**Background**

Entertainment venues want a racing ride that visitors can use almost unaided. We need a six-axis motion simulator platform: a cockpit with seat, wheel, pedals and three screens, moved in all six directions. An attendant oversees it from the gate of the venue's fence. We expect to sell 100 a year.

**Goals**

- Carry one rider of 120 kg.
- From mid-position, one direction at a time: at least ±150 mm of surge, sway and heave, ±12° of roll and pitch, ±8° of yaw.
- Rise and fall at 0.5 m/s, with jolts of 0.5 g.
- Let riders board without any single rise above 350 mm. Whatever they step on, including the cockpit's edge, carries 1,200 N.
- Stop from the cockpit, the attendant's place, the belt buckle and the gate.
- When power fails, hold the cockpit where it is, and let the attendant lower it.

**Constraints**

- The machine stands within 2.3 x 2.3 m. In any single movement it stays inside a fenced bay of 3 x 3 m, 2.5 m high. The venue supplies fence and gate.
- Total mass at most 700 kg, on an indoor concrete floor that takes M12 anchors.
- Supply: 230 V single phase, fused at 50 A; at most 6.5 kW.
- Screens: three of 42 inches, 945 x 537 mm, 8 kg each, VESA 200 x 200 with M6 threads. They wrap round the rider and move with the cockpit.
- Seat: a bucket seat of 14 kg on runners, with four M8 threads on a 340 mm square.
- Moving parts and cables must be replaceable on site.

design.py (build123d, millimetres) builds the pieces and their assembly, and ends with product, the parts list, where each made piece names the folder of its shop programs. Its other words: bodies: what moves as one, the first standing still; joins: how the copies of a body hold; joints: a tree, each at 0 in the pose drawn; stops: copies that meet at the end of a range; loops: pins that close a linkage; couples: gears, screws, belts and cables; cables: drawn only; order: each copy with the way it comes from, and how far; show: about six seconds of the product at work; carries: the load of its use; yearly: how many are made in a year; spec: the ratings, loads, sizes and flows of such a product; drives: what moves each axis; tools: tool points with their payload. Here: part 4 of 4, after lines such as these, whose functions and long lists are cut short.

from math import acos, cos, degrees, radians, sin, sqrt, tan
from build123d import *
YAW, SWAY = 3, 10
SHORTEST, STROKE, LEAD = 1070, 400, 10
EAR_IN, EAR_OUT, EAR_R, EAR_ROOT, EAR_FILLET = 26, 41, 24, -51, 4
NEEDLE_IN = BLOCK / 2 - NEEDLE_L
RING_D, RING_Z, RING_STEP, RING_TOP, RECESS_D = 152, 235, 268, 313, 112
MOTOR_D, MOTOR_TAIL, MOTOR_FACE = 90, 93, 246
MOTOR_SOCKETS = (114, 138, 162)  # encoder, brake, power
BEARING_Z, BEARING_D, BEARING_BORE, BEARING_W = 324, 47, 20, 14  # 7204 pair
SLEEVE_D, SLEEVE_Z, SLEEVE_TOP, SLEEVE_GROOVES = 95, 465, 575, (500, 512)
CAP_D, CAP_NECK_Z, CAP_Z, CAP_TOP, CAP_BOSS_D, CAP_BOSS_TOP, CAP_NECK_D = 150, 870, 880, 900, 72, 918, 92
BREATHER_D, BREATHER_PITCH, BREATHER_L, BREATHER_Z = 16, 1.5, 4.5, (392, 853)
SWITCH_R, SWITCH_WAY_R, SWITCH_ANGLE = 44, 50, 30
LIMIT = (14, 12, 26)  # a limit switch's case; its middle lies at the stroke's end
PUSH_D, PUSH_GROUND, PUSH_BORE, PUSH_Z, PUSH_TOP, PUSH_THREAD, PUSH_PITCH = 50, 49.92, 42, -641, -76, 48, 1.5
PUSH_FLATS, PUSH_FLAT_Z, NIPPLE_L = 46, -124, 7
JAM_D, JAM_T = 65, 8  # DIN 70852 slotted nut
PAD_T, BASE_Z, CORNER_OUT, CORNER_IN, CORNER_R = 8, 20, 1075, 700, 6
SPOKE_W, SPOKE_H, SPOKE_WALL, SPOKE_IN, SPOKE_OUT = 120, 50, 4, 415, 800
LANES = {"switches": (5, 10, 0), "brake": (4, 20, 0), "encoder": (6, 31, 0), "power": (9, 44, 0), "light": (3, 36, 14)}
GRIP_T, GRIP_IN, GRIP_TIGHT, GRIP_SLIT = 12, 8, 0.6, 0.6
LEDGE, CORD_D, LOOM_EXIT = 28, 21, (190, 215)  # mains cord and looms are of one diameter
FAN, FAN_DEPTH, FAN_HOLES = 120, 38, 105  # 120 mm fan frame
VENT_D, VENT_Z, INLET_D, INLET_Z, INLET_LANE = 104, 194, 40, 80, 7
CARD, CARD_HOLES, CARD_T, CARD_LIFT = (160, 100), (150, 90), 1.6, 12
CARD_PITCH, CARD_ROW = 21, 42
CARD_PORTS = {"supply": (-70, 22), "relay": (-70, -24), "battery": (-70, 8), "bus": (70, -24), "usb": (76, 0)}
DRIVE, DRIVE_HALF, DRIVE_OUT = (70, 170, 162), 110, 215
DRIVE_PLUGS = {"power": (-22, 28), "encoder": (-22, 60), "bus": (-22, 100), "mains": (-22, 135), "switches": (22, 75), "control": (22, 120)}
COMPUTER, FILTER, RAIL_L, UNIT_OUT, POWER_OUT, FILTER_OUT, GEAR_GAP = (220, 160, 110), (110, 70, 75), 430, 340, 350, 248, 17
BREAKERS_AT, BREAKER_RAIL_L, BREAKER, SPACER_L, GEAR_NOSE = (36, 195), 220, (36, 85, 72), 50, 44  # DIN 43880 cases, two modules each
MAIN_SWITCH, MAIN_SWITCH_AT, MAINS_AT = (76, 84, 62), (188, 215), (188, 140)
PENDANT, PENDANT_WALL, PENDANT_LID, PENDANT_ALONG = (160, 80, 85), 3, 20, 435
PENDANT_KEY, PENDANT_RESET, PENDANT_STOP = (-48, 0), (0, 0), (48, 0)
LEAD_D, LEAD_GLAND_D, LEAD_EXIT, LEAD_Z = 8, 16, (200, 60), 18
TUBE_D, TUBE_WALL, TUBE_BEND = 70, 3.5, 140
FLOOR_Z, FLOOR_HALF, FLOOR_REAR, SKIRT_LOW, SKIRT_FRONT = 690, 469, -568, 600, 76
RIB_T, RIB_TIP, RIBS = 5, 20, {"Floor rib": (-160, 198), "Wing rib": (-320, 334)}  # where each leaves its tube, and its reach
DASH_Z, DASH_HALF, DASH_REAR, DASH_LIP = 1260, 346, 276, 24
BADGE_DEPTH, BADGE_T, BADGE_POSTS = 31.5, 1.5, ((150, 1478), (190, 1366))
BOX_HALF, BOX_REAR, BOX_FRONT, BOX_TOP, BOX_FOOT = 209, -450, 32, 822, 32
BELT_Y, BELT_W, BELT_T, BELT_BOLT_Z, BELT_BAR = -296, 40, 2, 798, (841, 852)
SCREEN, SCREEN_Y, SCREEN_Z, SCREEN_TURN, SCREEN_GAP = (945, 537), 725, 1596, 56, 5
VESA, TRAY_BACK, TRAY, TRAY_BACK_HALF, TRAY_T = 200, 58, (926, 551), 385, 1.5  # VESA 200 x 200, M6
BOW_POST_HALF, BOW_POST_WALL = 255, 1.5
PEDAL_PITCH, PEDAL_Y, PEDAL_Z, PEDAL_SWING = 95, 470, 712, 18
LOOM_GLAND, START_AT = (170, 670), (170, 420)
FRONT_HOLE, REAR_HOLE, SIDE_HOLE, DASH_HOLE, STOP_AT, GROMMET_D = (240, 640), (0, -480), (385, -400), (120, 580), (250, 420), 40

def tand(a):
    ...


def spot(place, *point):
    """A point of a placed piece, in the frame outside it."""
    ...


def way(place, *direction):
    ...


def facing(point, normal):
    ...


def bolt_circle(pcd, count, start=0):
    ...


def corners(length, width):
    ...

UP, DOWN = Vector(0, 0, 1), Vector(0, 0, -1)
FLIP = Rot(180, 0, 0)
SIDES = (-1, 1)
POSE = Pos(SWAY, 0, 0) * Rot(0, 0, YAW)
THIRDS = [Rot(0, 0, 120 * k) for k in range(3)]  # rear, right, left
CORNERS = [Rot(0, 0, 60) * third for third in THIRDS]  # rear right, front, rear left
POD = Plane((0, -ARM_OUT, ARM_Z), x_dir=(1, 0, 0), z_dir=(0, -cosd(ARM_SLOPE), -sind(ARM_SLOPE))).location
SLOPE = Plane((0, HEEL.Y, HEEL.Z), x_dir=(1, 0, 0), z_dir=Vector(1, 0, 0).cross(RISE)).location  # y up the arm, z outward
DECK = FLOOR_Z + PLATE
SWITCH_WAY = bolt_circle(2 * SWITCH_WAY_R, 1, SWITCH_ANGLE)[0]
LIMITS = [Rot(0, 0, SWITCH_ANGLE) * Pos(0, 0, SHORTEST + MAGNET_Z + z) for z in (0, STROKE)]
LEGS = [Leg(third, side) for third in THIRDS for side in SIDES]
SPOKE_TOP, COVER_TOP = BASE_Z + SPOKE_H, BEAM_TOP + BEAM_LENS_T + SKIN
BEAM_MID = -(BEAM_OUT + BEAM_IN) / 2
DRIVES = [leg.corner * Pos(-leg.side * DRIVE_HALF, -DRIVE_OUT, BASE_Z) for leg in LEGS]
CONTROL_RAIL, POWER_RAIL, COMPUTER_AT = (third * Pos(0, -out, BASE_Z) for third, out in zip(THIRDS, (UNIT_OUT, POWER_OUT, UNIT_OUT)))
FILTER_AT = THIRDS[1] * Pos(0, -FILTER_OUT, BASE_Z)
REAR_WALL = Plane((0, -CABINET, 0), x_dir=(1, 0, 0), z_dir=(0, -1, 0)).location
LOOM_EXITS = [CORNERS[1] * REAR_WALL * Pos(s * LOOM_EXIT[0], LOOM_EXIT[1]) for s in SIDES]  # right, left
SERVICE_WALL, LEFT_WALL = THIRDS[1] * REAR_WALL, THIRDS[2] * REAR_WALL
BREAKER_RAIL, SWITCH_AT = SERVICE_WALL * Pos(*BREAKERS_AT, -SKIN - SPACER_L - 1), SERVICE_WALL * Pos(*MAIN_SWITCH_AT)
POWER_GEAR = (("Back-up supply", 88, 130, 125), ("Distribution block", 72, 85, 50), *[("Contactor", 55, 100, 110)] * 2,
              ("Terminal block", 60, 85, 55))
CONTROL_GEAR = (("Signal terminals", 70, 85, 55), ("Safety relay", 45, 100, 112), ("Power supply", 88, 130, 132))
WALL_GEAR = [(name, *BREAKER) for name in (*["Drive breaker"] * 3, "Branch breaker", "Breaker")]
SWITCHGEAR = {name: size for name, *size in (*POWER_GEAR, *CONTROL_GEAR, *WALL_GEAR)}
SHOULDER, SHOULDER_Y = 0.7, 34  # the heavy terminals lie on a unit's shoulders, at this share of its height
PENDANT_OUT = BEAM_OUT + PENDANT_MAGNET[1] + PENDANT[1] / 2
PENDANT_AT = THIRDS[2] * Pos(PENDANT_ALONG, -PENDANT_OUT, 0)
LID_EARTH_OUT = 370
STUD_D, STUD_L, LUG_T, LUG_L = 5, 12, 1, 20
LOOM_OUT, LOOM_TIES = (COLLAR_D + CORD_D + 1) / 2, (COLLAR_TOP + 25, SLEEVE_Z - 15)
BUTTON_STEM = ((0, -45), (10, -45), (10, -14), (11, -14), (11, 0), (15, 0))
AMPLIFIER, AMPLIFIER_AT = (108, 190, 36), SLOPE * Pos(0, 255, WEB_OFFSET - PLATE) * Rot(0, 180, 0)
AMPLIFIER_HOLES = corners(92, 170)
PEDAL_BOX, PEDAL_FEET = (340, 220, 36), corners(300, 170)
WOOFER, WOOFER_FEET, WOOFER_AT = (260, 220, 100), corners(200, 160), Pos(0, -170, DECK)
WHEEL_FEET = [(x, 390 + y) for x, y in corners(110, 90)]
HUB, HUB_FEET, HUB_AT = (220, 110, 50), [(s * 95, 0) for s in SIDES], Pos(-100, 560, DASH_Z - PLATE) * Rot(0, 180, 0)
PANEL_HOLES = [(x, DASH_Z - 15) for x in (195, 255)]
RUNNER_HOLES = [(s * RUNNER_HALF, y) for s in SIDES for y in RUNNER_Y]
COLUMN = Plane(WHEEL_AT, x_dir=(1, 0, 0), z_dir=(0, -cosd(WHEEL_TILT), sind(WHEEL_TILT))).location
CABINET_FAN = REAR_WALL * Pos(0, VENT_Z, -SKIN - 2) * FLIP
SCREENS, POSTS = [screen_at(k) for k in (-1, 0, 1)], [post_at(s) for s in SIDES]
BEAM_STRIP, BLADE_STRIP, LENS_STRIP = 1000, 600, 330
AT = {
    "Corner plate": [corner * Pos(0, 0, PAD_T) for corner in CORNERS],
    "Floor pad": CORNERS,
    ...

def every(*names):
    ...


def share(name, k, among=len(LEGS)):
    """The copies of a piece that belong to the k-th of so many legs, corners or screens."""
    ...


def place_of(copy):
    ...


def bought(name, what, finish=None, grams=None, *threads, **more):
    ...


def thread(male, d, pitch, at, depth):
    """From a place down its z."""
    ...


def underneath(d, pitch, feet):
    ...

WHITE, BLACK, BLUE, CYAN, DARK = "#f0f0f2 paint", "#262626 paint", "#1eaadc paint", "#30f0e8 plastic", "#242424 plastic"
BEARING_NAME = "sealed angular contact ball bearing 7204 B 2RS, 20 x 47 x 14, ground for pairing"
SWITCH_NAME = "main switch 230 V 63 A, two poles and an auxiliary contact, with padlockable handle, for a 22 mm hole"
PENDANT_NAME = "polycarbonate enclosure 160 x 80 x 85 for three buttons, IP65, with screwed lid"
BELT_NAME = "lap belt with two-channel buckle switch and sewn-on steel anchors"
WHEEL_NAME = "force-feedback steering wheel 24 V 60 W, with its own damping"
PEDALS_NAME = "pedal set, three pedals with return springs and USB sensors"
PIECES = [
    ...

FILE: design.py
    bought("Bearing inner ring", BEARING_NAME, "steel", 35, material="steel"),
    bought("Locknut", "locknut KM4, M20 x 1", "steel", 19, thread(False, BEARING_BORE, 1, Pos(), 6), material="steel"),
    bought("Tab washer", "tab washer MB4, DIN 5406", "steel", 4, material="steel"),
    bought("Jam nut", "slotted round nut DIN 70852, M48 x 1.5", "blackened steel", 85, thread(False, PUSH_THREAD, PUSH_PITCH, Pos(), JAM_T),
           material="steel"),
    bought("Home switch", "reed switch 4 x 25, 24 V", DARK, 2),
    bought("Limit switch", "magnetic cylinder switch 24 V, break contact, with band clip for an 80 barrel", DARK, 15),
    bought("Magnet", "rubber magnet strip 6 x 3 for pistons, cut to length", "black rubber", 13, material="rubber NBR"),
    bought("Breather", "sintered polyethylene breather filter M16 x 1.5, flat", DARK, 3, thread(True, BREATHER_D, BREATHER_PITCH, Pos(), BREATHER_L),
           material="HDPE"),
    bought("Grease nipple", "flush grease nipple M6", "zinc steel", 1, thread(True, 6, 1, Pos(), NIPPLE_L), material="steel"),
    bought("Rod bush", "wrapped PTFE-lined bush 50 x 55 x 20", "bronze", 60, material="bronze"),
    bought("Wiper", "rod wiper seal 50 x 58 x 5/8, snap-in", "black rubber", 12, material="rubber NBR"),
    bought("Wear band", "PTFE guide tape 15 x 1.5, cut to length", "#b8a070 plastic", 12, material="PTFE", flexible=True),
    bought("Beam light", "LED strip 24 V 10 W, 1000 long, self-adhesive", "white plastic", 30),
    bought("Blade light", "LED strip 24 V 6 W, 600 long, self-adhesive", "white plastic", 18),
    bought("Lens light", "LED strip 24 V 3 W, 330 long, self-adhesive", "white plastic", 10),
    bought("Servo drive", "CANopen servo drive 230 V 1 kW, 6 A, peak 18 A, 24 V logic, with safe torque off, brake output, fault contact, "
           "limit inputs, dynamic brake and braking resistor", "dark grey plastic", 1700),
    bought("Mains filter", "mains filter 250 V 50 A with earth stud", "zinc steel", 750),
    bought("Computer", "game computer 230 V 400 W, starts with the mains", BLACK, 3800),
    bought("DIN rail", f"mounting rail 35 x 7.5, {RAIL_L} long", "zinc steel", 150, material="steel"),
    bought("Breaker rail", f"mounting rail 35 x 7.5, {BREAKER_RAIL_L} long", "zinc steel", 77, material="steel"),
    bought("Rail spacer", "hexagon spacer M4 x 50, tapped at both ends", "zinc steel", 17, thread(False, 4, 0.7, Pos(), SPACER_L), material="steel"),
    bought("Breaker", "circuit breaker 230 V C 50 A, two poles, rail clip", "light grey plastic", 240),
    *[bought(name, f"circuit breaker 230 V C {amps} A with 30 mA residual-current trip of type {kind}, live and neutral, rail clip",
             "light grey plastic", 220) for name, amps, kind in (("Branch breaker", 10, "A"), ("Drive breaker", 16, "F"))],
    bought("Contactor", "contactor 63 A with mirror contact, 24 V coil, rail clip", "light grey plastic", 850),
    bought("Distribution block", "two-pole distribution block 100 A, rail clip", "grey plastic", 150),
    bought("Terminal block", "terminal block 76 A with earth terminals, rail clip", "grey plastic", 220),
    bought("Safety relay", "configurable two-channel safety relay 24 V, 16 inputs with test pulses, eight safe outputs of 4 A, rail clip",
           "yellow plastic", 350),
    bought("Power supply", "power supply 230 V to 24 V 20 A with eight fused outputs, rail clip", "aluminium", 1500),
    bought("Back-up supply", "uninterruptible supply 24 V 5 A with sealed lead battery 1.3 Ah, buffer timer, off and start inputs, "
           "deep-discharge cut-out and battery test contact, rail clip", "aluminium", 2200),
    bought("Signal terminals", "terminal block 24 V 20 A with DisplayPort and USB couplers, rail clip", "grey plastic", 180),
    bought("Cabinet fan", "fan 120 x 38, 24 V 18 W", "grey plastic", 330),
    bought("Wind fan", "fan 120 x 38, 24 V 18 W", "white plastic", 330),
    *[bought(name, "wire finger guard 120", WHITE, 35, material="steel") for name in ("Fan guard", "Vent guard")],
    bought("Gland", "cable gland M40 x 1.5 for cords of 16 to 28", "dark grey plastic", 60, thread(True, INLET_D, 1.5, Pos(), 12)),
    bought("Gland nut", "gland locknut M40 x 1.5", "dark grey plastic", 10, thread(False, INLET_D, 1.5, Pos(0, 0, 6), 6)),
    bought("Lead gland", "cable gland M16 x 1.5 for cords of 5 to 10", "dark grey plastic", 8, thread(True, LEAD_GLAND_D, 1.5, Pos(), 9)),
    bought("Lead gland nut", "gland locknut M16 x 1.5", "dark grey plastic", 2, thread(False, LEAD_GLAND_D, 1.5, Pos(0, 0, 5), 5)),
    bought("Blind grommet", "membrane grommet for a 40 hole", "black rubber", 8, material="rubber EPDM"),
    bought("Earth lug", "crimped ring terminal M5 for up to 10 mm2", "brass", 2, material="copper"),
    bought("Stop button", "emergency stop button 22 mm, latching, two break contacts", "red plastic", 60, thread(True, 22, 1.5, Pos(), 14)),
    bought("Reset button", "push button 22 mm, one make contact", "blue plastic", 35, thread(True, 22, 1.5, Pos(), 14)),
    bought("Start button", "push button 22 mm, green, one make contact", "green plastic", 35, thread(True, 22, 1.5, Pos(), 14)),
    bought("Lowering key", "key switch 22 mm, spring return, three make contacts 24 V", DARK, 70, thread(True, 22, 1.5, Pos(), 14)),
    bought("Main switch", SWITCH_NAME, DARK, 260), bought("Switch handle", SWITCH_NAME, "red plastic", 60),
    bought("Pendant box", PENDANT_NAME, "light grey plastic", 145, material="PC V0"),
    bought("Pendant lid", PENDANT_NAME, "light grey plastic", 70, material="PC V0"),
    bought("Pendant magnet", "MAGNET 20x5"),
    bought("Button nut", "ring nut M22 x 1.5 for panel buttons", DARK, 4, thread(False, 22, 1.5, Pos(0, 0, 6), 6)),
    bought("Screen", "42 inch LCD screen 230 V 80 W, VESA 200", "#1c2226 plastic", 8000,
           *[thread(False, 6, 1, facing((x, TRAY_BACK - 1.6, z), (0, 1, 0)), 16) for x, z in corners(VESA, VESA)]),
    bought("Seat", "upholstered bucket seat on steel runners", "#303030 plastic", 14000,
           *[thread(False, 8, 1.25, Pos(*p, BOX_TOP) * FLIP, 22) for p in RUNNER_HOLES]),
    bought("Lap belt", BELT_NAME, DARK, 600, material="fabric"), bought("Belt anchor", BELT_NAME, "blackened steel", 70, material="steel"),
    bought("Wheel base", WHEEL_NAME, DARK, 2400, *[thread(False, 6, 1, Pos(*p, DASH_Z) * FLIP, 14) for p in WHEEL_FEET]),
    bought("Steering wheel", WHEEL_NAME, DARK, 900),
    bought("Pedal box", PEDALS_NAME, DARK, 2300, *underneath(6, 1, PEDAL_FEET)), bought("Pedal", PEDALS_NAME, "stainless steel", 260),
    bought("Touch panel", "7 inch touch panel with card reader, 24 V 8 W", DARK, 650,
           *[thread(False, 4, 0.7, facing((x, DASH_REAR, z), (0, 1, 0)), 10) for x, z in PANEL_HOLES]),
    bought("Hub", "cockpit hub: DisplayPort MST hub for four pictures, USB hub and fused 230 V and 24 V outlets", "light grey plastic", 900,
           *underneath(4, 0.7, HUB_FEET)),
    bought("Woofer", "subwoofer 60 W", DARK, 3200, *underneath(6, 1, WOOFER_FEET)),
    bought("Speaker", "loudspeaker 100 mm 20 W", "grey plastic", 450),
    bought("Amplifier", "amplifier and light driver 24 V 100 W", "aluminium", 600, *underneath(4, 0.7, AMPLIFIER_HOLES)),
    bought("Loom tie", "cable tie 8 x 200", DARK, 2, material="PA6", flexible=True),
    bought("Grommet", "rubber grommet for a 40 hole", "black rubber", 4, material="rubber EPDM"),
    *[bought(name, what, "blackened steel") for what, names in {
        "ISO4762 M8x20": ("Seat screw", "Saddle screw", "Runner screw"), "ISO4762 M8x25": ("Yoke screw",),
        "ISO4762 M6x25": ("Cage screw",), "ISO7380 M6x25": ("Nut screw",), "ISO4762 M5x20": ("Motor screw",), "ISO4762 M5x50": ("Retainer screw",),
        "ISO4026 M5x16": ("Pin set screw",), "ISO4026 M6x8": ("Coupling set screw", "Piston set screw"),
        "ISO4032 M10": ("Tie nut",), "ISO4032 M8": ("Seat box nut",)}.items() for name in names],
    *[bought(name, what, "white plastic" if "NYLON" in what else "zinc steel") for what, names in {
        "ISO7380 M3x6": ("Card screw", "Speaker screw"), "ISO7380 M4x6": ("Beam cover screw", "Cabinet screw", "Unit screw"),
        "ISO7380 M4x10": ("Panel screw", "Amplifier screw", "Hub screw", "Spacer screw"), "ISO7380 M5x8": ("Lid screw", "Hatch screw"),
        "ISO7380 M5x10": ("Post cover screw",), "ISO7380 M5x12": ("Badge screw",), "ISO7380 M6x10": ("Shell screw", "Bow screw"),
        "ISO7380 M6x12": ("Wheel base screw", "Floor screw", "Screen screw", "Arch screw"), "ISO7380 M10x20": ("Belt screw",),
        "ISO4762 M4x50": ("Cabinet fan screw",), "ISO4762 M4x55": ("Fan screw",), "ISO4762 M8x16": ("Seat box screw",),
        "ISO10511 M4": ("Fan nut", "Cabinet fan nut"), "ISO7040 M5": ("Earth nut",), "ISO7040 M10": ("Belt nut",),
        "CLINCH M5": ("Lid nut", "Hatch nut"), "CLINCH M6": ("Post nut", "Shell nut", "Arch nut"), "STUD M5x12": ("Earth stud",),
        "NYLON M6": ("Screen pad",), "STANDOFF M3x12": ("Card standoff",), "STANDOFF M5x15": ("Post standoff",)}.items() for name in names],
    bought("Badge standoff", "tapped weld bush M5, 10 x 30", BLACK, 14, thread(False, 5, 0.8, Pos() * FLIP, BADGE_DEPTH - BADGE_T), material="steel"),
]

bodies, joints, loops, couples, drives, joins, stops = {"base": every("Corner plate")}, [], [], [], [], [], []
order = []


def join(kind, firsts, seconds):
    """Joins copies in pairs; the shorter list is shared out over the longer."""
    count = max(len(firsts), len(seconds))
    joins.extend([firsts[k * len(firsts) // count], seconds[k * len(seconds) // count], kind] for k in range(count))


def put(what, toward=UP, travel=150, **more):
    return [{"put": what, "from": toward, "travel": travel, **more}]


def each(what, toward=(0, 0, 1), travel=60, **more):
    """One step for each direction that these copies come from, given in their own frames."""
    ways = {}
    for copy in what:
        ways.setdefault(tuple(round(v, 6) for v in way(place_of(copy), *toward)), []).append(copy)
    return [step for direction, batch in ways.items() for step in put(batch, direction, travel, **more)]


def singly(what, toward=(0, 0, 1), travel=60):
    return [step for copy in what for step in each([copy], toward, travel)]


def group(name, steps, toward=UP, travel=150):
    return [{"group": name, "steps": steps}, *put([f"@{name}"], toward, travel)]


def stud(k):
    return each([f"Earth stud-{k}"], (0, 0, -1), 14)


def earth(k):
    return each([f"Earth lug-{k}"], travel=14) + each([f"Earth nut-{k}"], travel=14)


def railed(rail, gear):
    """A rail, and its switchgear slid on from one end."""
    units = every(*dict.fromkeys(unit[0] for unit in gear))
    join("clamp", units, [rail])
    return put([rail]) + singly(units, (1, 0, 0), RAIL_L)


def hinge(name, on, moves, at, axis, **more):
    joints.append({"name": name, "type": "hinge", "on": on, "moves": moves, "at": at, "axis": axis, **more})


# ---------------------------------------------------------------- base: a MAG-welded frame, powder coated
for k in range(3):
    join("weld", share("Beam", k, 3), [f"Corner plate-{k + 1}", f"Corner plate-{(k + 2) % 3 + 1}"])
join("weld", every("Spoke"), every("Corner plate"))
join("weld", every("Spoke"), every("Centre plate"))
join("weld", every("Seat stub"), [f"Corner plate-{n}" for n in (3, 1, 1, 2, 2, 3)])
join("weld", every("Joint seat"), every("Seat stub"))
join("weld", every("Step"), ["Corner plate-3", "Spoke-3"])
join("weld", every("Cabinet rear"), every("Cabinet front"))
join("glue", every("Floor pad"), every("Corner plate"))
join("glue", every("Beam pad"), every("Beam"))
join("press", every("Spoke grommet"), every("Spoke"))
join("glue", every("Beam light"), every("Beam"))
join("glue", every("Beam lens"), every("Beam cover"))  # foam tape
join("press", every("Card standoff"), every("Centre plate"))
join("press", every("Lid nut"), [f"Cabinet {'front' if 2 <= k <= 4 else 'rear'}-1" for k in range(6)])
join("press", every("Hatch nut"), every("Cabinet front"))
join("press", every("Earth stud"), every("Centre plate", "Cabinet front", "Cabinet lid", "Dash"))
order += group("base frame", put(every("Centre plate")) + put(every("Card standoff"), DOWN) + stud(1) + put(every("Spoke"))
               + put(every("Corner plate"), DOWN) + put(every("Beam")) + put(every("Seat stub")) + each(every("Joint seat")) + put(every("Step"))
               + put(every("Floor pad", "Beam pad"), DOWN) + earth(1))
order += each(every("Spoke grommet"), travel=GRIP_T)  # on the legs' cables, which are drawn through the spokes just before
order += put(every("Servo drive", "Mains filter", "Computer", "Motion card"), travel=250)
for rail, gear in zip(every("DIN rail"), (POWER_GEAR, CONTROL_GEAR)):
    order += group(f"switchgear {rail[-1]}", railed(rail, gear), travel=250)
order += each(every("Unit screw", "Card screw"))
order += group("cabinet", put(every("Cabinet rear")) + put(every("Cabinet front")) + stud(2)
               + [{"put": [nut], "path": [DOWN * 10, way(place_of(nut), 0, -60, 0), UP * 60]} for nut in every("Lid nut")]
               + earth(2) + each(every("Vent guard")) + each(every("Cabinet fan"))
               + each(every("Cabinet fan screw")) + each(every("Cabinet fan nut")) + each(every("Blind grommet"))
               + each(every("Gland")[1:3]) + each(every("Gland nut")[1:3]) + each(["Lead gland-1"]) + each(["Lead gland nut-1"])
               + each(every("Hatch nut")) + each(every("Battery hatch")) + each(every("Hatch screw"))
               + group("breakers", railed("Breaker rail-1", WALL_GEAR) + each(every("Rail spacer")) + each(every("Spacer screw")[2:]),
                       way(SERVICE_WALL, 0, 0, -1), 100)
               + each(every("Spacer screw")[:2]), travel=350)
order += each(every("Cabinet screw")) + each(["Gland-1"]) + each(["Gland nut-1"], travel=20)
order += each(every("Switch handle")) + each(every("Main switch"), (0, 0, -1), 20) + put(every("Beam light"))
for k in range(3):
    order += group(f"beam cover {k + 1}", put(share("Beam cover", k, 3)) + put(share("Beam lens", k, 3), DOWN))
order += each(every("Beam cover screw")) + group("lid", put(every("Cabinet lid")) + stud(3) + earth(3), travel=60)
order += each(every("Lid screw"), travel=20)

# ---------------------------------------------------------------- legs
CYLINDER_PIECES = ("Foot flange", "Cage rod", "Cage screw", "Motor ring", "Motor", "Motor screw", "Bearing collar", "Bearing retainer",
                   "Retainer screw", "Lower buffer", "Barrel", "Breather", "Switch sleeve", "Home switch", "Limit switch", "Front cap", "Rod bush",
                   "Wiper", "Upper buffer", "Tie rod", "Tie nut")
ROD_PIECES = ("Ball nut", "Nut screw", "Piston", "Wear band", "Magnet", "Piston set screw", "Push rod", "Grease nipple", "Jam nut", "Rod end")
FOOT_SWING, HEAD_SWING = [-30, 30], [-40, 40]  # within what the yokes allow; a ride uses 12 and 24 degrees of it
head_yokes = []
for k, leg in enumerate(LEGS):
    def of(*names):
        return [copy for name in names for copy in share(name, k)]

    n, out, back = k + 1, leg.axis, -leg.axis
    yokes, blocks, pins, needles, screws = (of(name) for name in ("Yoke", "Joint block", "Trunnion pin", "Needle bearing", "Yoke screw"))
    inner, outer, locks, keeps = (of(name) for name in ("Bearing inner ring", "Bearing outer ring", "Coupling set screw", "Pin set screw"))
    seals, limits = of("Joint seal"), of("Limit switch")
    bodies |= {
        f"lower block {n}": blocks[:1] + needles[:4] + seals[:4],
        f"cylinder {n}": yokes[1:2] + pins[2:4] + keeps[2:4] + screws[:4] + outer + of(*CYLINDER_PIECES),
        f"spindle {n}": of("Motor shaft", "Coupling", "Coupling set screw", "Ball screw", "Tab washer", "Locknut") + inner,
        f"rod {n}": yokes[2:3] + pins[4:6] + keeps[4:6] + screws[4:] + of(*ROD_PIECES),
        f"upper block {n}": blocks[1:] + needles[4:] + seals[4:],
    }
    head_yokes += yokes[3:] + pins[6:] + keeps[6:]
    hinge(f"foot {n} swing", "base", f"lower block {n}", leg.low, way(leg.base, 1, 0, 0), range=FOOT_SWING)
    hinge(f"foot {n} tilt", f"lower block {n}", f"cylinder {n}", leg.low, way(leg.cylinder, 1, 0, 0), range=FOOT_SWING)
    joints.append({"name": f"leg {n}", "type": "turn-slide", "on": f"cylinder {n}", "moves": f"rod {n}",
                   "at": spot(leg.cylinder, 0, 0, CAP_Z), "axis": out,
                   "range": {"slide": [round(SHORTEST - leg.length), round(SHORTEST + STROKE - leg.length)], "turn": [-30, 30]}})
    hinge(f"screw {n}", f"cylinder {n}", f"spindle {n}", spot(leg.cylinder, 0, 0, BEARING_Z + BEARING_W), out)
    hinge(f"head {n} tilt", f"rod {n}", f"upper block {n}", leg.top, way(leg.rod, 1, 0, 0), range=HEAD_SWING)
    if k == 0:
        hinge("head 1 swing", "upper block 1", "cockpit", leg.top, way(leg.head, 1, 0, 0), range=HEAD_SWING)
    else:
        loops += [{"between": [f"upper block {n}", "cockpit"], "at": spot(leg.head, s * (NEEDLE_IN + EAR_IN) / 2, 0, 0),
                   "axis": way(leg.head, 1, 0, 0)} for s in SIDES]
    # the nut twists a few degrees with the rod, and the controller turns the screw that much more
    couples.append({"follows": f"screw {n}", "drive": f"leg {n}.slide", "ratio": -360 / LEAD, "between": of("Ball screw", "Ball nut"), "unit": True})
    drives.append({"joint": f"leg {n}.slide", "by": of("Motor", "Motor shaft"), "rated": 1800, "peak": 5400, "speed": 500, "brake": True})
    join("press", needles, blocks)
    join("press", inner, of("Ball screw"))
    join("press", of("Rod bush"), of("Front cap"))
    join("snap", of("Wiper"), of("Front cap"))
    join("glue", of("Lower buffer", "Upper buffer", "Switch sleeve", "Home switch", "Magnet"),
         of("Bearing retainer", "Front cap", "Barrel", "Switch sleeve", "Piston"))
    join("clamp", limits, of("Barrel"))
    # Held by its flats, the push rod is screwed home into piston and rod end at 60 N m, and the jam nut takes 150. The rods go in with
    # threadlocker. A cage rod is seated at 7 N m: 5.5 kN, six times its share of the peak thrust, for 230 MPa in its neck and 105 under its
    # shoulder. A tie rod is only run home, at 4 N m (95 MPa under its shoulder), and held by its flats while its nut takes 15 (250 MPa in
    # the neck); that clamps the barrel with 45 kN, and 20 K change it by 12.
    steps = (put(of("Ball screw", "Ball nut"), out) + put(of("Piston"), out, 500) + each(of("Nut screw"), travel=250)
             + put(of("Magnet", "Wear band"), out, in_place="wound") + put(of("Push rod"), out, 450) + each(of("Piston set screw"))
             + group(f"retainer {n}", put(of("Bearing retainer"), out) + put(of("Lower buffer"), out), back)
             + put([inner[1], outer[1]], back) + put([inner[0], outer[0]], back) + put(of("Bearing collar"), back)
             + each(of("Retainer screw")) + put(of("Tab washer"), back) + put(of("Locknut"), back)
             + group(f"motor {n}", put(of("Motor", "Motor shaft"), out) + put(of("Coupling"), out) + each(locks[:1]) + put(of("Motor ring"), out)
                     + each(of("Motor screw"), travel=170) + put(of("Cage rod"), back) + put(of("Foot flange"), back) + each(of("Cage screw"))
                     + put(yokes[1:2], back) + each(screws[:4]), back)
             + each(locks[1:], travel=80)
             + group(f"barrel {n}", put(of("Barrel"), out) + put(of("Switch sleeve"), back, 250) + put(of("Home switch"), back)
                     + put(limits[:1], back) + put(limits[1:], out) + each(of("Breather")), out, 850)
             + put(of("Tie rod"), out, 900)
             + group(f"cap {n}", put(of("Front cap"), out) + put(of("Rod bush"), back) + put(of("Wiper"), out)
                     + put(of("Upper buffer"), back), out, 350)
             + put(of("Tie nut"), out, 30) + each(of("Grease nipple")) + put(of("Jam nut"), out) + put(of("Rod end"), out)
             + put(yokes[2:3], out) + each(screws[4:])
             + group(f"lower joint {n}", put(blocks[:1]) + each(needles[:4]) + each(seals[:4]), back) + each(pins[2:4], travel=40)
             + group(f"upper joint {n}", put(blocks[1:]) + each(needles[4:]) + each(seals[4:]), out) + each(pins[4:6], travel=40)
             + each(yokes[3:], (0, 0, -1), 100) + each(pins[6:], travel=40) + each(keeps[2:], travel=16))
    order += each(yokes[:1]) + each(of("Seat screw")) + group(f"leg {n}", steps, way(leg.base, 0, 0, 1), 100)
    order += [{"put": pins[:1], "path": [way(place_of(pins[0]), 0, 0, 35), way(leg.cylinder, 250, 0, 0),
                                         way(leg.corner, -400 * leg.side, 0, 0)]}] + each(pins[1:2], travel=35) + each(keeps[:2], travel=16)
for k in range(2):
    bodies[f"cylinder {4 + k}"] += share("Loom tie", k, 2)
    join("tie", share("Loom tie", k, 2), share("Tie rod", 3 + k)[:1])
order += put(every("Loom tie"), in_place="tied")

# ---------------------------------------------------------------- cockpit: a MAG-welded frame, powder coated
tubes = every("Main tube")
for k in range(3):
    pair, plates = [tubes[k], tubes[k - 1]], share("V plate", k, 3)
    join("weld", plates[:1], pair)
    join("weld", plates[1:], pair)
    join("weld", share("Saddle", k, 3), plates)
    join("weld", every("Rear web", "Side web")[k:k + 1], pair)
join("weld", every("Cross member"), tubes[::2])
join("weld", every("Rear ledge"), tubes[::2])
join("weld", every("Shell arch"), tubes[::2])
for name in RIBS:
    join("weld", every(name), tubes[::-2])
join("press", every("Saddle pilot"), every("Saddle"))
join("weld", every("Floor"), tubes + every(*RIBS, "Cross member", "Nose", "Cheek right", "Cheek left"))
join("weld", every("Nose"), every("Cheek right", "Cheek left"))
join("weld", every("Dash"), every("Cheek right", "Cheek left", "Dash brace", "Grab rail"))
join("weld", every("Dash brace"), every("Side web")[::-1])
join("weld", every("Fan bracket"), every("Side web"))
join("weld", every("Post foot"), [tubes[1], tubes[2], tubes[0], tubes[1]])
join("weld", every("Post foot"), every("Post"))  # tacked with the bows screwed on as a jig
for bow in every("Screen bow"):
    join("weld", [bow], every("Bow post"))
join("press", every("Post nut"), every("Post"))
join("press", every("Post standoff"), every("Post"))
join("press", every("Shell nut"), every("Outer shell", "Inner shell"))
join("press", every("Arch nut"), every("Inner shell"))
join("weld", every("Cowl"), every("Outer shell", "Cowl rib"))
join("weld", every("Cowl rib"), every("Outer shell"))
join("weld", every("Badge standoff"), every("Badge"))
join("glue", every("Light blade"), every("Outer shell"))  # structural acrylic adhesive; the lenses sit on foam tape
join("glue", every("Blade light"), every("Outer shell"))
join("weld", every("Seat box nut"), every("Seat box"))
join("glue", every("Nose lens"), every("Nose"))
join("glue", every("Skirt lens"), every("Floor"))
join("glue", every("Lens light"), every("Nose lens", "Skirt lens"))
join("glue", every("Screen pad"), every("Screen"))
FORWARD = way(POSE, 0, 1, 0)


def under_dash(what, first=(0, 0, 30)):
    """Leaves its place that way, in its own frame, and goes out through the footwell."""
    at = place_of(what[0])
    free = spot(at, *first)
    return [{"put": what, "path": [way(at, *first), DOWN * (150 if free.Z > 1150 else 1), -FORWARD * free.Y, UP * 1200]}]


def behind_fan(what, side, first):
    at = place_of(f"Wind fan-{side + 1}")
    return [{"put": what, "path": [way(at, 0, 0, first), way(at, 0, 160, 0), UP * 800]}]


steps = put(tubes) + put(every("Cross member"), FORWARD, 120) + each(every(*RIBS), (1, 0, 0)) + put(every("Floor"), travel=700)
for k in range(3):
    plates = share("V plate", k, 3)
    steps += group(f"arm head {k + 1}", put(share("Saddle", k, 3)) + each(plates[:1]) + each(plates[1:], (0, 0, -1)),
                   way(POSE * THIRDS[k] * POD, 0, 0, 1), 200)
steps += put(every("Shell arch")) + put(every("Rear ledge"), -FORWARD, 100)
steps += (put(every("Rear web"), way(POSE * SLOPE, 0, 0, 1), 60) + each(every("Side web"), (0, 1, 0), 150) + each(every("Cheek right"), (1, 0, 0), 20)
          + each(every("Cheek left"), (-1, 0, 0), 20) + put(every("Dash brace")) + put(every("Fan bracket"))
          + group("dash", put(every("Dash")) + stud(4)) + put(every("Nose"), FORWARD) + put(every("Grab rail")) + put(every("Post foot")))
for k in range(2):
    steps += group(f"post {k + 1}", put(share("Post", k, 2)) + each(share("Post nut", k, 2), travel=20)
                   + each(share("Post standoff", k, 2), (0, 0, -1), 20))
steps += each(every("Gland")[3:]) + under_dash(every("Gland nut")[3:])
steps += (under_dash(["Earth lug-4"]) + under_dash(["Earth nut-4"])
          + under_dash(every("Nose lens")) + each(every("Skirt lens"), travel=20) + under_dash(["Lens light-1"])
          + each(every("Lens light")[1:], travel=20)
          + each(every("Grommet")) + under_dash(every("Hub")) + under_dash(every("Pedal box", "Pedal"))
          + each(every("Woofer", "Amplifier", "Speaker"))
          + each(every("Hub screw", "Floor screw", "Amplifier screw", "Speaker screw"), travel=20))
for k in range(2):
    guards = share("Fan guard", k, 2)
    steps += (behind_fan(share("Wind fan", k, 2), k, 2) + behind_fan(guards[1:], k, 2) + each(guards[:1], (0, 0, -1), 10)
              + behind_fan(share("Fan screw", k, 2), k, 57)
              + each(share("Fan nut", k, 2), travel=10))
steps += (put(every("Wheel base", "Steering wheel")) + under_dash(every("Wheel base screw")) + put(every("Touch panel"), -FORWARD)
          + under_dash(every("Panel screw"), (0, 0, 15))
          + each(["Stop button-2", "Start button-1"]) + under_dash(every("Button nut")[3:], (0, 0, 50))
          + group("shell", put(every("Outer shell")) + put(every("Cowl"))
                  + [{"put": [rib], "path": [FORWARD * 5, way(POSE, -80 * s, 0, 0), FORWARD * 450]} for rib, s in zip(every("Cowl rib"), SIDES)]
                  + put(every("Shell nut")[:4], travel=10) + each(every("Light blade"), (0, 1, 0)) + each(every("Blade light"))
                  + group("inner shell", put(every("Inner shell")) + put(every("Shell nut")[4:], travel=10) + each(every("Arch nut")), FORWARD, 450)
                  + group("badge", put(every("Badge")) + each(every("Badge standoff"), (0, 0, -1)), -FORWARD)
                  + each(every("Badge screw")), travel=700)
          + each(every("Shell screw", "Arch screw"))
          + group("seat", put(every("Seat")) + group("seat box", put(every("Seat box")) + put(every("Seat box nut")), DOWN)
                  + each(every("Runner screw")) + each(every("Belt anchor"), (1, 0, 0)) + put(every("Lap belt"), in_place="threaded")
                  + each(every("Belt screw")) + each(every("Belt nut")), travel=700)
          + each(every("Seat box screw")))

# Slung by its three arms, the cockpit is set down on a trestle over the base, and the legs lean in props. One after the other is run out
# until its yoke lies on the saddle, where two pilots hold it while the screws go in.
order += group("cockpit", steps, travel=900)
for k, third in enumerate(THIRDS):
    for pilot in share("Saddle pilot", k, 3):  # through the notch of the outer V plate
        pod, at = POSE * third * POD, place_of(pilot)
        order += [{"put": [pilot], "path": [way(at, 0, 0, -25), spot(pod, 0, 32, -30) - spot(at, 0, 0, -25), way(pod, 0, 0, 150)]}]
order += each(every("Saddle screw"), travel=40)
order += group("bows", put(every("Screen bow")) + put(every("Bow post"), travel=2 * BOW_POST_HALF), travel=550) + each(every("Bow screw"))
for k in (1, 0, 2):
    at = POSE * SCREENS[k]
    order += group(f"screen {k + 1}", put(share("Screen", k, 3)) + each(share("Screen pad", k, 3))
                   + put(share("Screen tray", k, 3), way(at, 1, 0, 0), SCREEN[0]), way(at, 0, -1, 0), 60)
    order += each(share("Screen screw", k, 3), travel=45)
order += each(every("Post cover"), (0, 1, 0)) + each(every("Post cover screw"))

# ---------------------------------------------------------------- attendant's pendant
join("glue", every("Pendant magnet"), every("Pendant box"))
join("magnet", every("Pendant magnet"), ["Beam-3"])
order += group("pendant", put(every("Pendant box")) + each(every("Pendant magnet")) + each(["Lead gland-2"]) + each(["Lead gland nut-2"], travel=20)
               + group("pendant lid", put(every("Pendant lid")) + put(["Stop button-1", *every("Reset button", "Lowering key")])
                       + each(every("Button nut")[:3])), way(PENDANT_AT, 0, -1, 0))

CONTROLS = every("Steering wheel", "Pedal")
RIDING = list(AT)[list(AT).index("Main tube"):]
bodies["cockpit"] = [copy for copy in every(*RIDING, "Saddle screw") if copy not in CONTROLS] + head_yokes
bodies["cockpit"] += ["Stop button-2", "Earth stud-4", "Earth lug-4", "Earth nut-4"]
bodies["cockpit"] += [copy for name in ("Button nut", "Gland", "Gland nut") for copy in every(name)[3:]]
bodies["wheel"] = every("Steering wheel")
# the wheel's own motor centres it and stops it 450 degrees each way, and springs inside the pedal box hold the pedals back
hinge("steer", "cockpit", "wheel", spot(POSE * COLUMN, 0, 0, -30), way(POSE * COLUMN, 0, 0, 1), holds_by=every("Wheel base", "Steering wheel"))
for name, pedal in zip(("clutch", "brake", "throttle"), every("Pedal")):
    bodies[f"{name} pedal"] = [pedal]
    hinge(name, "cockpit", f"{name} pedal", place_of(pedal).position, way(POSE, -1, 0, 0), range=[0, PEDAL_SWING], holds_by=["Pedal box-1", pedal])
    stops += [{"joint": name, "at": at, "between": [pedal, "Pedal box-1"]} for at in (0, PEDAL_SWING)]

# ---------------------------------------------------------------- wiring
# 230 V, 50 A, of which 41 are used: a fixed 3 x 10 mm2 cord through a gland in the earthed cabinet, terminal block, main switch, C 50 breaker,
# filter. From there
#   - two 63 A contactors in series, the distribution block and three C 16 breakers feed six drives (6 A, peak 18 A each) by 3 x 1.5 mm2,
#     and each drive its motor and encoder;
#   - a C 10 branch that stays on feeds the computer, the 24 V supply and, through the right loom and the hub's fuses, the three screens.
#   Every wire ahead of a C 16 or C 10 is a single core of 10 mm2, good for 57 A.
#   Each C 16 has a 30 mA trip of type F for its two drives (7 mA of leakage), and the C 10 one of type A (4 mA); the filter lies ahead of all.
# Earth, 10 mm2: from the terminal block to the filter and to a stud each in the base, the cabinet and its lid; 2.5 mm2 through the right
#   loom to the dash. Drives, motors, computer and screens are earthed by a core of their own cable.
# 24 V, 20 A in fused outputs, of which 16 A are used: back-up supply, cabinet fan, beam lights and, through the left loom and the hub,
#   wheel, pedals, touch panel, wind fans, lights and the amplifier with its speakers and woofer.
# 24 V, 5 A from the back-up supply: safety relay, motion card and, from the card, the drives' logic (0.25 A each) and the brake rail. The main
#   switch's auxiliary contact shuts it off with the machine. In a power cut it runs on for 60 s (0.03 Ah of 1.3), and the lowering key starts
#   it again; one lowering takes 0.03 Ah. It tests its battery, and the card begins no ride unless that contact is closed.
# Brakes, 0.42 A each: the rail comes only from the safety relay, and each brake's MOSFET follows only its own drive's brake output, so
#   either of them sets it. The card reads the rail back.
# The card takes poses from the computer by USB and gives all six drives their places together, 250 times a second, by CANopen at
#   1 Mbit/s; without its heartbeat they stop and brake. A ride keeps 17 from the strokes' ends. Each drive reads its leg's two limit switches,
#   which stop it at peak torque: within 6.4 from full speed, where the buffers are 7.7 and 14 away. The home switch checks the multi-turn
#   encoder in passing: no leg has to seek after a power cut.
# Stop: both stop buttons, the belt's buckle and the gate of the site's fence each reach the safety relay on two channels with test pulses, and
#   the six drives' fault contacts in a chain. If any opens, the drives ramp down in 0.2 s (0.3 g; the base would rock at 0.9); 0.5 s later
#   the relay takes off their torque and drops both contactors and the brake rail. The cockpit stays where it is.
# Boarding is that same state. A ride ends, still belted, with all legs at 1100: the skirt is then 208 above the step and 196 above the lid.
#   Buckle and gate must have opened and closed before the dash's start button arms the relay, through the contactors' mirror contacts; after a
#   stop in mid-ride only the pendant's reset button does.
# The pendant carries 24 V only. In service its magnets keep it on a ledge of the gate's post, at hand height beside the step and in
#   sight of the rider.
# Rescue: while the lowering key is held, with no stop button down and no drive faulted, the relay gives the brake rail but no torque. Each
#   drive then opens its own brake as the card asks, and its leg sinks against the dynamic brake at 20 mm/s or less. The card brakes a leg
#   that gets 5 ahead, so that all reach 1100 together and the cockpit keeps 20 clear of the cylinders. At 40 mm/s, or without its encoder, a
#   drive faults, and all brakes close within 5. With a failed leg the cockpit stays braked, and the rider is helped down.
cables = []
HEAVY_D = 6.5  # 10 mm2 over its insulation


def cable(d, *runs, finish="black rubber", bends=()):
    """Each run is a body and the corners of a line on it, rounded to its radius in bends or to four diameters; from one run to the next the
    cable hangs free."""
    through = []
    for (body, *points), radius in zip(runs, bends or [4 * d] * len(runs)):
        ways = [(b - a).normalized() for a, b in zip(points, points[1:])]
        through.append([body, points[0], ways[0]])
        for corner, before, after in zip(points[1:], ways, ways[1:]):
            back = radius * tand(before.get_angle(after) / 2)
            through += [[body, corner - before * back, before], [body, corner + after * back, after]] if back > 0.1 else []
        through.append([body, points[-1], ways[-1]])
    cables.append({"d": d, "finish": finish, "through": through})


def line(frame, *points):
    return [spot(frame, *p) for p in points]


def rising(point, height):
    return [point, Vector(point.X, point.Y, height)]


def bridge(d, start, end, height, **more):
    """From the top of one unit over to the top of another."""
    cable(d, ("base", *rising(start, height), *rising(end, height)[::-1]), **more)


def on_rail(name, y=0, k=0, x=0):
    return spot(AT[name][k], x, y, SWITCHGEAR[name][2] * (SHOULDER if abs(y) == SHOULDER_Y else 1))


def on_wall(name, end, k=0, x=0):
    """A terminal in the top (1) or bottom (-1) of a unit on the cabinet's wall."""
    if name == "Main switch":
        return spot(SWITCH_AT, x, end * MAIN_SWITCH[1] / 2, -28)
    return spot(AT[name][k], x, end * BREAKER[1] / 2, 25)


def on_card(x, y):
    return spot(AT["Motion card"][0], x, y, CARD_T)


def on_computer(x, y):
    return spot(COMPUTER_AT, x, y, COMPUTER[2])


def lug(k, out):
    return line(AT["Earth lug"][k], (LUG_L, 0, 3), (LUG_L + out, 0, 3))


def drive_plug(k, plug, lead):
    x, z = DRIVE_PLUGS[plug]
    return line(DRIVES[k], *[(x, -DRIVE[1] / 2 - 10 - out, z) for out in (0, lead)])


def to_drive(d, start, k, plug, lead, height, **more):
    """From a terminal up, over that drive and down into its plug."""
    socket, ahead = drive_plug(k, plug, lead)
    cable(d, ("base", *start[:-1], *rising(start[-1], height), *rising(ahead, height)[::-1], socket), **more)


def down_spoke(corner, name, side=1):
    x, z = side * LANES[name][1], BASE_Z + SPOKE_H / 2 + LANES[name][2]
    return line(corner, (x, 20 - SPOKE_IN, z), (x, -SPOKE_OUT - 65, z), (x, -SPOKE_OUT - 65, z + 65))


def dive(corner, lane, start, height):
    """From a terminal up, and along between two drives."""
    return [*rising(start, height), *line(corner, (lane, -110, height), (lane, 95 - SPOKE_IN, height))]


LINE, LOAD = -SHOULDER_Y, SHOULDER_Y
for k, leg in enumerate(LEGS):
    body, side, column = f"cylinder {k + 1}", -leg.side, ((k + 1) % 6 - 2.5) * CARD_PITCH
    encoder, brake, power = ((body, *line(leg.cylinder, (MOTOR_D / 2 + 36, 0, z), (MOTOR_D / 2 + 16, 0, z))) for z in MOTOR_SOCKETS)
    cable(9, ("base", *drive_plug(k, "power", 28), *down_spoke(leg.corner, "power", side)), power)
    cable(6, ("base", *drive_plug(k, "encoder", 22), *down_spoke(leg.corner, "encoder", side)), encoder)
    cable(4, ("base", *dive(leg.corner, side * LANES["brake"][1], on_card(column, -CARD_ROW), 70 + 5 * k),
              *down_spoke(leg.corner, "brake", side)), brake)
    # four cores to the lower limit switch, and from there two each to the home switch and the upper limit switch
    lower, upper = (at.position.Z - LIMIT[2] / 2 for at in LIMITS)
    along = leg.cylinder * Rot(0, 0, SWITCH_ANGLE)
    cable(5, ("base", *drive_plug(k, "switches", 22), *down_spoke(leg.corner, "switches", side)),
          (body, *line(leg.cylinder, (85, 0, 184), (58, 0, 184), (48, 18, 194), (*SWITCH_WAY, 214), (*SWITCH_WAY, lower))))
    for out, end in ((SWITCH_R, SLEEVE_Z), (SWITCH_WAY_R, upper)):
        cable(3, (body, *line(along, (out, 0, lower + LIMIT[2]), (out, 0, end))))
    to_drive(8, [on_wall("Drive breaker", 1, k // 2, 18 * (k % 2) - 9)], k, "mains", 36, 270 + 9 * (k % 3))
    to_drive(6, [on_card(column, CARD_ROW)], k, "control", 48, 190, finish="grey rubber")
    to_drive(5, drive_plug(k - 1, "bus", 85) if k else [on_card(*CARD_PORTS["bus"])], k, "bus", 62, 200, finish="grey rubber")


cable(CORD_D, ("base", spot(SERVICE_WALL, *MAINS_AT, 30),
               *rising(spot(POWER_RAIL, MAINS_AT[0], 0, SWITCHGEAR["Terminal block"][2]), MAINS_AT[1])[::-1]), bends=[3 * CORD_D])
# The pendant's lead has twelve cores. Its 2.4 m of slack lie between cabinet and beam, and pay out over the beam.
BUTTON_UNDER, LEAD_CROSS, LEAD_TURN, LEAD_LANES = PENDANT[2] + BUTTON_STEM[0][1], 575, -520, (-490, -556)
lead_in, lead_out = line(LEFT_WALL, *[(*LEAD_EXIT, z) for z in (-45, 60)])
cable(LEAD_D, ("base", *rising(on_rail("Signal terminals", LOAD, x=26), 240), *rising(lead_in, 240)[::-1], lead_out,
               *line(THIRDS[2], (60, LEAD_LANES[0], LEAD_D / 2), *[(LEAD_TURN, y, LEAD_D / 2) for y in LEAD_LANES],
                     (LEAD_CROSS, LEAD_LANES[1], LEAD_D / 2), *[(LEAD_CROSS, y, COVER_TOP + 6) for y in (LEAD_LANES[1], -PENDANT_OUT)],
                     (LEAD_CROSS, -PENDANT_OUT, LEAD_Z)), spot(PENDANT_AT, PENDANT_STOP[0] + 26, 0, LEAD_Z)),
      ("base", *line(PENDANT_AT, *[(*PENDANT_STOP, BUTTON_UNDER + z) for z in (0, 1)])), finish="grey rubber")
for (x, _), y in ((PENDANT_RESET, 7), (PENDANT_KEY, -7)):
    bridge(4, *line(PENDANT_AT, (PENDANT_STOP[0], y, BUTTON_UNDER), (x, y, BUTTON_UNDER)), LEAD_Z)
for s, colour in ((1, "brown"), (-1, "blue")):
    filter_in, filter_out = (spot(FILTER_AT, x, s * 14, FILTER[2]) for x in (42, -42))
    links = [(on_rail("Terminal block", LOAD, x=s * 9 - 14), on_wall("Main switch", 1, x=s * 24), 287),
             (on_wall("Main switch", -1, x=s * 24), on_wall("Breaker", -1, x=s * 9), 115),
             (on_wall("Breaker", 1, x=s * 9), filter_in, 268),
             (filter_out, on_rail("Contactor", LINE, 1, s * 17), 170),
             (on_rail("Contactor", LOAD, 1, s * 17), on_rail("Contactor", LINE, 0, s * 17), 150),
             (on_rail("Contactor", LOAD, 0, s * 17), on_rail("Distribution block", LOAD, x=s * 17), 150),
             *[(on_rail("Distribution block", LINE, x=20 * k - 20 + s * 4.5), on_wall("Drive breaker", -1, k, s * 9), 115) for k in range(3)],
             (filter_out, on_wall("Branch breaker", 1, x=s * 9), 268)]
    for start, end, height in links:
        bridge(HEAVY_D, start, end, height + 3.5 * s, finish=f"{colour} rubber")
bridge(8, on_wall("Branch breaker", -1), on_rail("Terminal block", LINE, x=-22), 112)
bridge(8, on_rail("Terminal block", 16, x=-14), on_computer(-80, 40), 226)
bridge(8, on_rail("Terminal block", 16, x=-4), on_rail("Power supply", LOAD, x=34), 222)
EARTH = {"finish": "yellow rubber"}
earths = [on_rail("Terminal block", y, x=x) for y, x in ((LOAD, 15), (LOAD, 24), (LINE, -4), (LOAD, 6))]
bridge(HEAVY_D, spot(FILTER_AT, 0, 22, FILTER[2]), earths[0], 205, **EARTH)
cable(HEAVY_D, ("base", lug(0, 30)[0], *rising(lug(0, 30)[1], 286), *rising(earths[1], 286)[::-1]), **EARTH)
cable(HEAVY_D, ("base", *lug(1, 30), *rising(earths[2], lug(1, 30)[1].Z)[::-1]), **EARTH)
lid_loop = line(THIRDS[1], *[(x, -LID_EARTH_OUT, z) for x, z in ((120, 242), (-90, 242), (-90, 188), (100, 188))])
cable(HEAVY_D, ("base", *lug(2, 30), *lid_loop, *rising(earths[3], 188)[::-1]), **EARTH)  # long enough to stand the lid beside the cabinet
bridge(7, on_rail("Power supply", LINE, x=30), on_rail("Signal terminals", LINE, x=-26), 200)
bridge(5, on_rail("Power supply", LINE, x=-10), on_rail("Back-up supply", LINE, x=-30), 198)
bridge(4, on_rail("Back-up supply", LINE, x=-20), on_rail("Safety relay", LINE, x=14), 192)
bridge(5, on_rail("Back-up supply", LOAD), on_card(*CARD_PORTS["supply"]), 195)
bridge(4, on_rail("Back-up supply", LOAD, x=14), on_card(*CARD_PORTS["battery"]), 216)
bridge(4, on_rail("Back-up supply", LOAD, x=28), on_wall("Main switch", 1), 276)  # off input
bridge(4, on_rail("Back-up supply", LOAD, x=-20), on_rail("Signal terminals", LOAD, x=14), 204)  # start input
bridge(8, on_rail("Safety relay", LINE, x=-10), on_rail("Signal terminals", LINE, x=-10), 150)
bridge(6, on_rail("Safety relay", LOAD, x=14), on_card(*CARD_PORTS["relay"]), 210)
bridge(6, on_computer(70, 0), on_rail("Signal terminals", LOAD, x=-26), 226)  # DisplayPort
bridge(5, on_computer(70, 20), on_rail("Signal terminals", LOAD, x=-14), 226)  # USB
bridge(4, on_computer(0, 60), on_card(*CARD_PORTS["usb"]), 205)
# the network, to race other machines, and the lead to the gate's switch
for s, x, end in ((-1, -215, on_computer(90, -50)), (1, 140, on_rail("Signal terminals", 14, x=26))):
    cable(6, ("base", *line(REAR_WALL, *[(s * INLET_LANE, INLET_Z, z) for z in (4, -32)], (x, INLET_Z, -32), (x, 214, -32)),
              *rising(end, 214)[::-1]), finish="grey rubber")
bridge(3, on_rail("Power supply", 0, x=20), spot(CABINET_FAN, 20, -FAN / 2, FAN_DEPTH / 2), 275)
for k in range(2):
    bridge(5, on_rail("Safety relay", LOAD, x=-12 * k), on_rail("Contactor", 0, k), 212 + 5 * k)  # coil and mirror contact
for k, corner in enumerate(CORNERS):
    strip = line(THIRDS[(k + 1) % 3], (-690, -610, 84), (-600, BEAM_MID, 26), (-BEAM_STRIP / 2, BEAM_MID, 26))
    cable(3, ("base", *dive(corner, 36, on_rail("Power supply", 16, x=-10 * k), 208), *down_spoke(corner, "light")[:2],
              spot(corner, 90, -880, 84), *strip))


def from_hub(k, height):
    """Down from the k-th socket of the hub."""
    return rising(spot(POSE * HUB_AT, 95 - 27 * (k % 8), 35 - 70 * (k // 8), HUB[2]), height)


def riding(*points):
    return line(POSE, *points)


def through_floor(hole_at, dx, dy, low, high):
    return riding(*[(hole_at[0] + dx, hole_at[1] + dy, z) for z in (low, high)])


UNDER = FLOOR_Z - TUBE_D - 5  # cables pass the tubes at this height


def under_floor(k, x):
    """From the hub down the right cheek, through the floor and back under the front tube."""
    dx, dy = bolt_circle(26, 8)[k]
    return [*from_hub(k + 1, 1120 - 9 * k), *through_floor(FRONT_HOLE, dx, dy, 1120 - 9 * k, 660),
            *riding((x, 400, 660), (x, 360, UNDER), (x, 250, UNDER))]


# Two looms in conduits of 17 bore, each up a front leg and gripped by a gland at both ends. Right: mains (8) and earth (4). Left: 24 V (7),
# DisplayPort (6), USB (5), and stop, start and buckle (6). From its upper tie to the floor each hangs free in a loop 640 long; it has
# 475 to reach in a ride, and 590 with the legs at any of their ends.
LOOM_BEND, LOOM_LOW, LOOM_LOOP = 68, 585, (390, 510)
for k, (s, start) in enumerate(((1, on_rail("Terminal block", -8, x=-16)), (-1, on_rail("Signal terminals")))):
    (x, y), (wide, back) = (s * LOOM_GLAND[0], LOOM_GLAND[1]), (s * LOOM_LOOP[0], LOOM_LOOP[1])
    climb = line(LEGS[3 + k].cylinder, (LOOM_OUT + 30, 0, RING_STEP), (LOOM_OUT, 0, RING_TOP), (LOOM_OUT, 0, SLEEVE_TOP))
    cable(CORD_D, ("base", *rising(start, LOOM_EXIT[1]), *line(LOOM_EXITS[k], (0, 0, -30), (0, 0, 30))),
          (f"cylinder {4 + k}", *climb, *riding((wide, back, LOOM_LOW), (wide - s * 110, back, LOOM_LOW))),
          ("cockpit", *riding((x + s * 75, back, LOOM_LOW), (x, back, LOOM_LOW), (x, y, LOOM_LOW), (x, y, 920)),
           *rising(spot(POSE * HUB_AT, -s * 60, 0, HUB[2]), 1110)[::-1]), bends=[LOOM_BEND] * 3)
cable(4, ("cockpit", *lug(3, 30), *riding((105, 560, 1175)), *rising(spot(POSE * HUB_AT, -95, 0, HUB[2]), 1175)[::-1]), **EARTH)
for k, at in enumerate(SCREENS):
    x, y = (DASH_HOLE[0] + 9 * (k - 1), DASH_HOLE[1] + 4)
    socket = (290, 240, -290)[k]
    height = 1400 + 20 * k
    behind = riding((x, 835, 1306), (x, 835, height)) + (riding(((k - 1) * 520, 835, height)) if k != 1 else [])
    cable(8, ("cockpit", *from_hub(8 + k, 1165), *riding((x, y, 1165), (x, y, 1306)), *behind,
              *line(POSE * at, *[(socket, out, height - SCREEN_Z) for out in (110, 54)])))
cable(6, ("cockpit", *from_hub(11, 1155), *riding(*[(DASH_HOLE[0], DASH_HOLE[1] - 8, z) for z in (1155, 1288)], (40, 530, 1288), (40, 480, 1288))))
cable(4, ("cockpit", *from_hub(7, 1150), *riding((-194, 680, 900), (-100, 660, 712), (-100, PEDAL_Y + 20 + PEDAL_BOX[1] / 2, 712))))
cable(5, ("cockpit", *from_hub(12, 1180), *riding((225, 360, 1180), (225, DASH_REAR, 1180))))
cable(5, ("cockpit", *from_hub(13, 1145), *riding((*STOP_AT, 1145), (*STOP_AT, DASH_Z - 45))))
cable(4, ("cockpit", *from_hub(0, 1135), *riding((*START_AT, 1135), (*START_AT, DASH_Z - 45))))
cable(3, ("cockpit", *from_hub(6, 1150), *line(AT["Lens light"][0], (-LENS_STRIP / 2 - 20, 0, 30), (-LENS_STRIP / 2 - 20, 0, 2),
                                               (-LENS_STRIP / 2, 0, 2))))
cable(8, ("cockpit", *under_floor(4, 0), *riding((0, -80, UNDER)), *through_floor(REAR_HOLE, 0, 0, 660, 730),
          *line(POSE * AMPLIFIER_AT, (0, -135, 18), (0, -AMPLIFIER[1] / 2, 18))))
cable(5, ("cockpit", *line(POSE * AMPLIFIER_AT, (35, -AMPLIFIER[1] / 2, 26), (35, -145, 26)),
          *line(POSE * WOOFER_AT, (-35, -200, 60), (-35, -WOOFER[1] / 2, 60))))
cable(4, ("cockpit", *under_floor(2, 330), *riding((330, 60, UNDER), (330, -300, UNDER)), *through_floor(SIDE_HOLE, -8, 0, 660, 720),
          *riding((270, BELT_Y, 800), (234, BELT_Y, 874))))
for k, s in enumerate((1, -1)):
    arm, fan, skirt = POSE * THIRDS[k + 1], AT["Wind fan"][k], AT["Lens light"][2 - k]
    cable(3, ("cockpit", *from_hub(14 + k, 1190), *riding((s * 290, 350, 1190), (s * 400, 330, 1150)),
              *line(fan, (s * 80, 20, -30), (s * 80, 20, 20), (s * FAN / 2, 20, 20))))
    cable(4, ("cockpit", *line(POSE * AMPLIFIER_AT, (-s * 12, -AMPLIFIER[1] / 2, 18), (-s * 12, -135, 18)),
              *through_floor(REAR_HOLE, s * 11, 0, 730, 660),
              *riding((s * 11, -80, 626), (s * 60, 80, 626)), *line(arm, (0, -400, 675), (0, -562, 675), (0, -562, 740)),
              *line(AT["Speaker"][k], (0, -60, 39), (0, -30, 39))))
    cable(3, ("cockpit", *under_floor(1 + 2 * k, s * 300), *riding((s * 300, 80, UNDER), (s * 440, 30, UNDER)),
              *line(skirt, (LENS_STRIP / 2 + 40, 0, 2), (LENS_STRIP / 2, 0, 2))))
    cable(3, ("cockpit", *line(skirt, (-LENS_STRIP / 2, 0, 2), (-LENS_STRIP / 2 - 23, 0, 2)),
              *through_floor((s * SIDE_HOLE[0], SIDE_HOLE[1]), s * 6, 0, 655, 712),
              *riding((s * 420, -365, 712)), *line(AT["Blade light"][1 - k], (-BLADE_STRIP / 2 - 150, 0, 2), (-BLADE_STRIP / 2, 0, 2))))


# From mid-stroke the cockpit makes 200 of surge, sway and heave, 15 degrees of roll and pitch and 10 of yaw, each way and one at a time, and
# keeps 20 clear of every cylinder. As on any six-legged platform, not every mix of the six strokes is free: the card checks each pose against
# this space before the drives get it, and a drive that lags by 5 stops and brakes all six. Each leg is listed with its whole stroke
def ride(surge=0, sway=0, heave=0, roll=0, pitch=0, yaw=0):
    """The six strokes that carry the cockpit there, turning about the middle of its upper joints."""
    middle = Pos(0, 0, LEGS[0].top.Z)
    move = Pos(sway, surge, heave) * middle * Rot(pitch, roll, yaw) * middle.inverse() * POSE.inverse()
    return {f"leg {k + 1}.slide": round(((move * leg.head).position - leg.low).length - leg.length) for k, leg in enumerate(LEGS)}


product = {
    "name": "Six-axis three-screen racing simulator",
    "yearly": 100,
    "pieces": {name: piece for entry in PIECES for name, piece in entry.items()},
    "bodies": bodies,
    "joins": joins,
    "joints": joints,
    "loops": loops,
    "stops": stops,
    "couples": couples,
    "drives": drives,
    "tools": [{"on": "Seat-1", "at": spot(POSE, 0, -200, 1100), "payload_kg": 120}],
    "carries": [{"on": ["Seat-1"], "newtons": 1200}, {"on": ["Step-1"], "newtons": 1200}],
    "cables": cables,
    "order": order,
    "show": [
        {"move": {**ride(heave=130), "throttle": 0}, "seconds": 0.8},
        {"move": {**ride(heave=140, surge=60, pitch=10), "throttle": PEDAL_SWING}, "seconds": 1},
        {"move": {**ride(heave=140, roll=11, yaw=-4), "steer": 90}, "seconds": 1.1},
        {"move": {**ride(heave=140, roll=-11, yaw=4), "steer": -90}, "seconds": 1.3},
        {"move": {**ride(heave=280), "steer": 0, "throttle": 0}, "seconds": 0.9},
        {"move": {**ride(heave=110, surge=-40, pitch=-9), "brake": PEDAL_SWING}, "seconds": 0.9},
        {"move": {**ride(sway=SWAY, yaw=YAW), "brake": 0}, "seconds": 0.8},
    ],
    "spec": {
        "grams": 550000,
        "size": [2060, 2050, 1870],
        "loads": [{"on": "Floor-1", "newtons": 1200, "way": DOWN, "at": spot(POSE, -400, -250, DECK)}],  # the rider steps aboard
        "volts": 230,
        "watts": 6500,  # at most; the six drives never draw their full power together
        "mates": [["Screen tray-1", "VESA 200"]],
    },
}
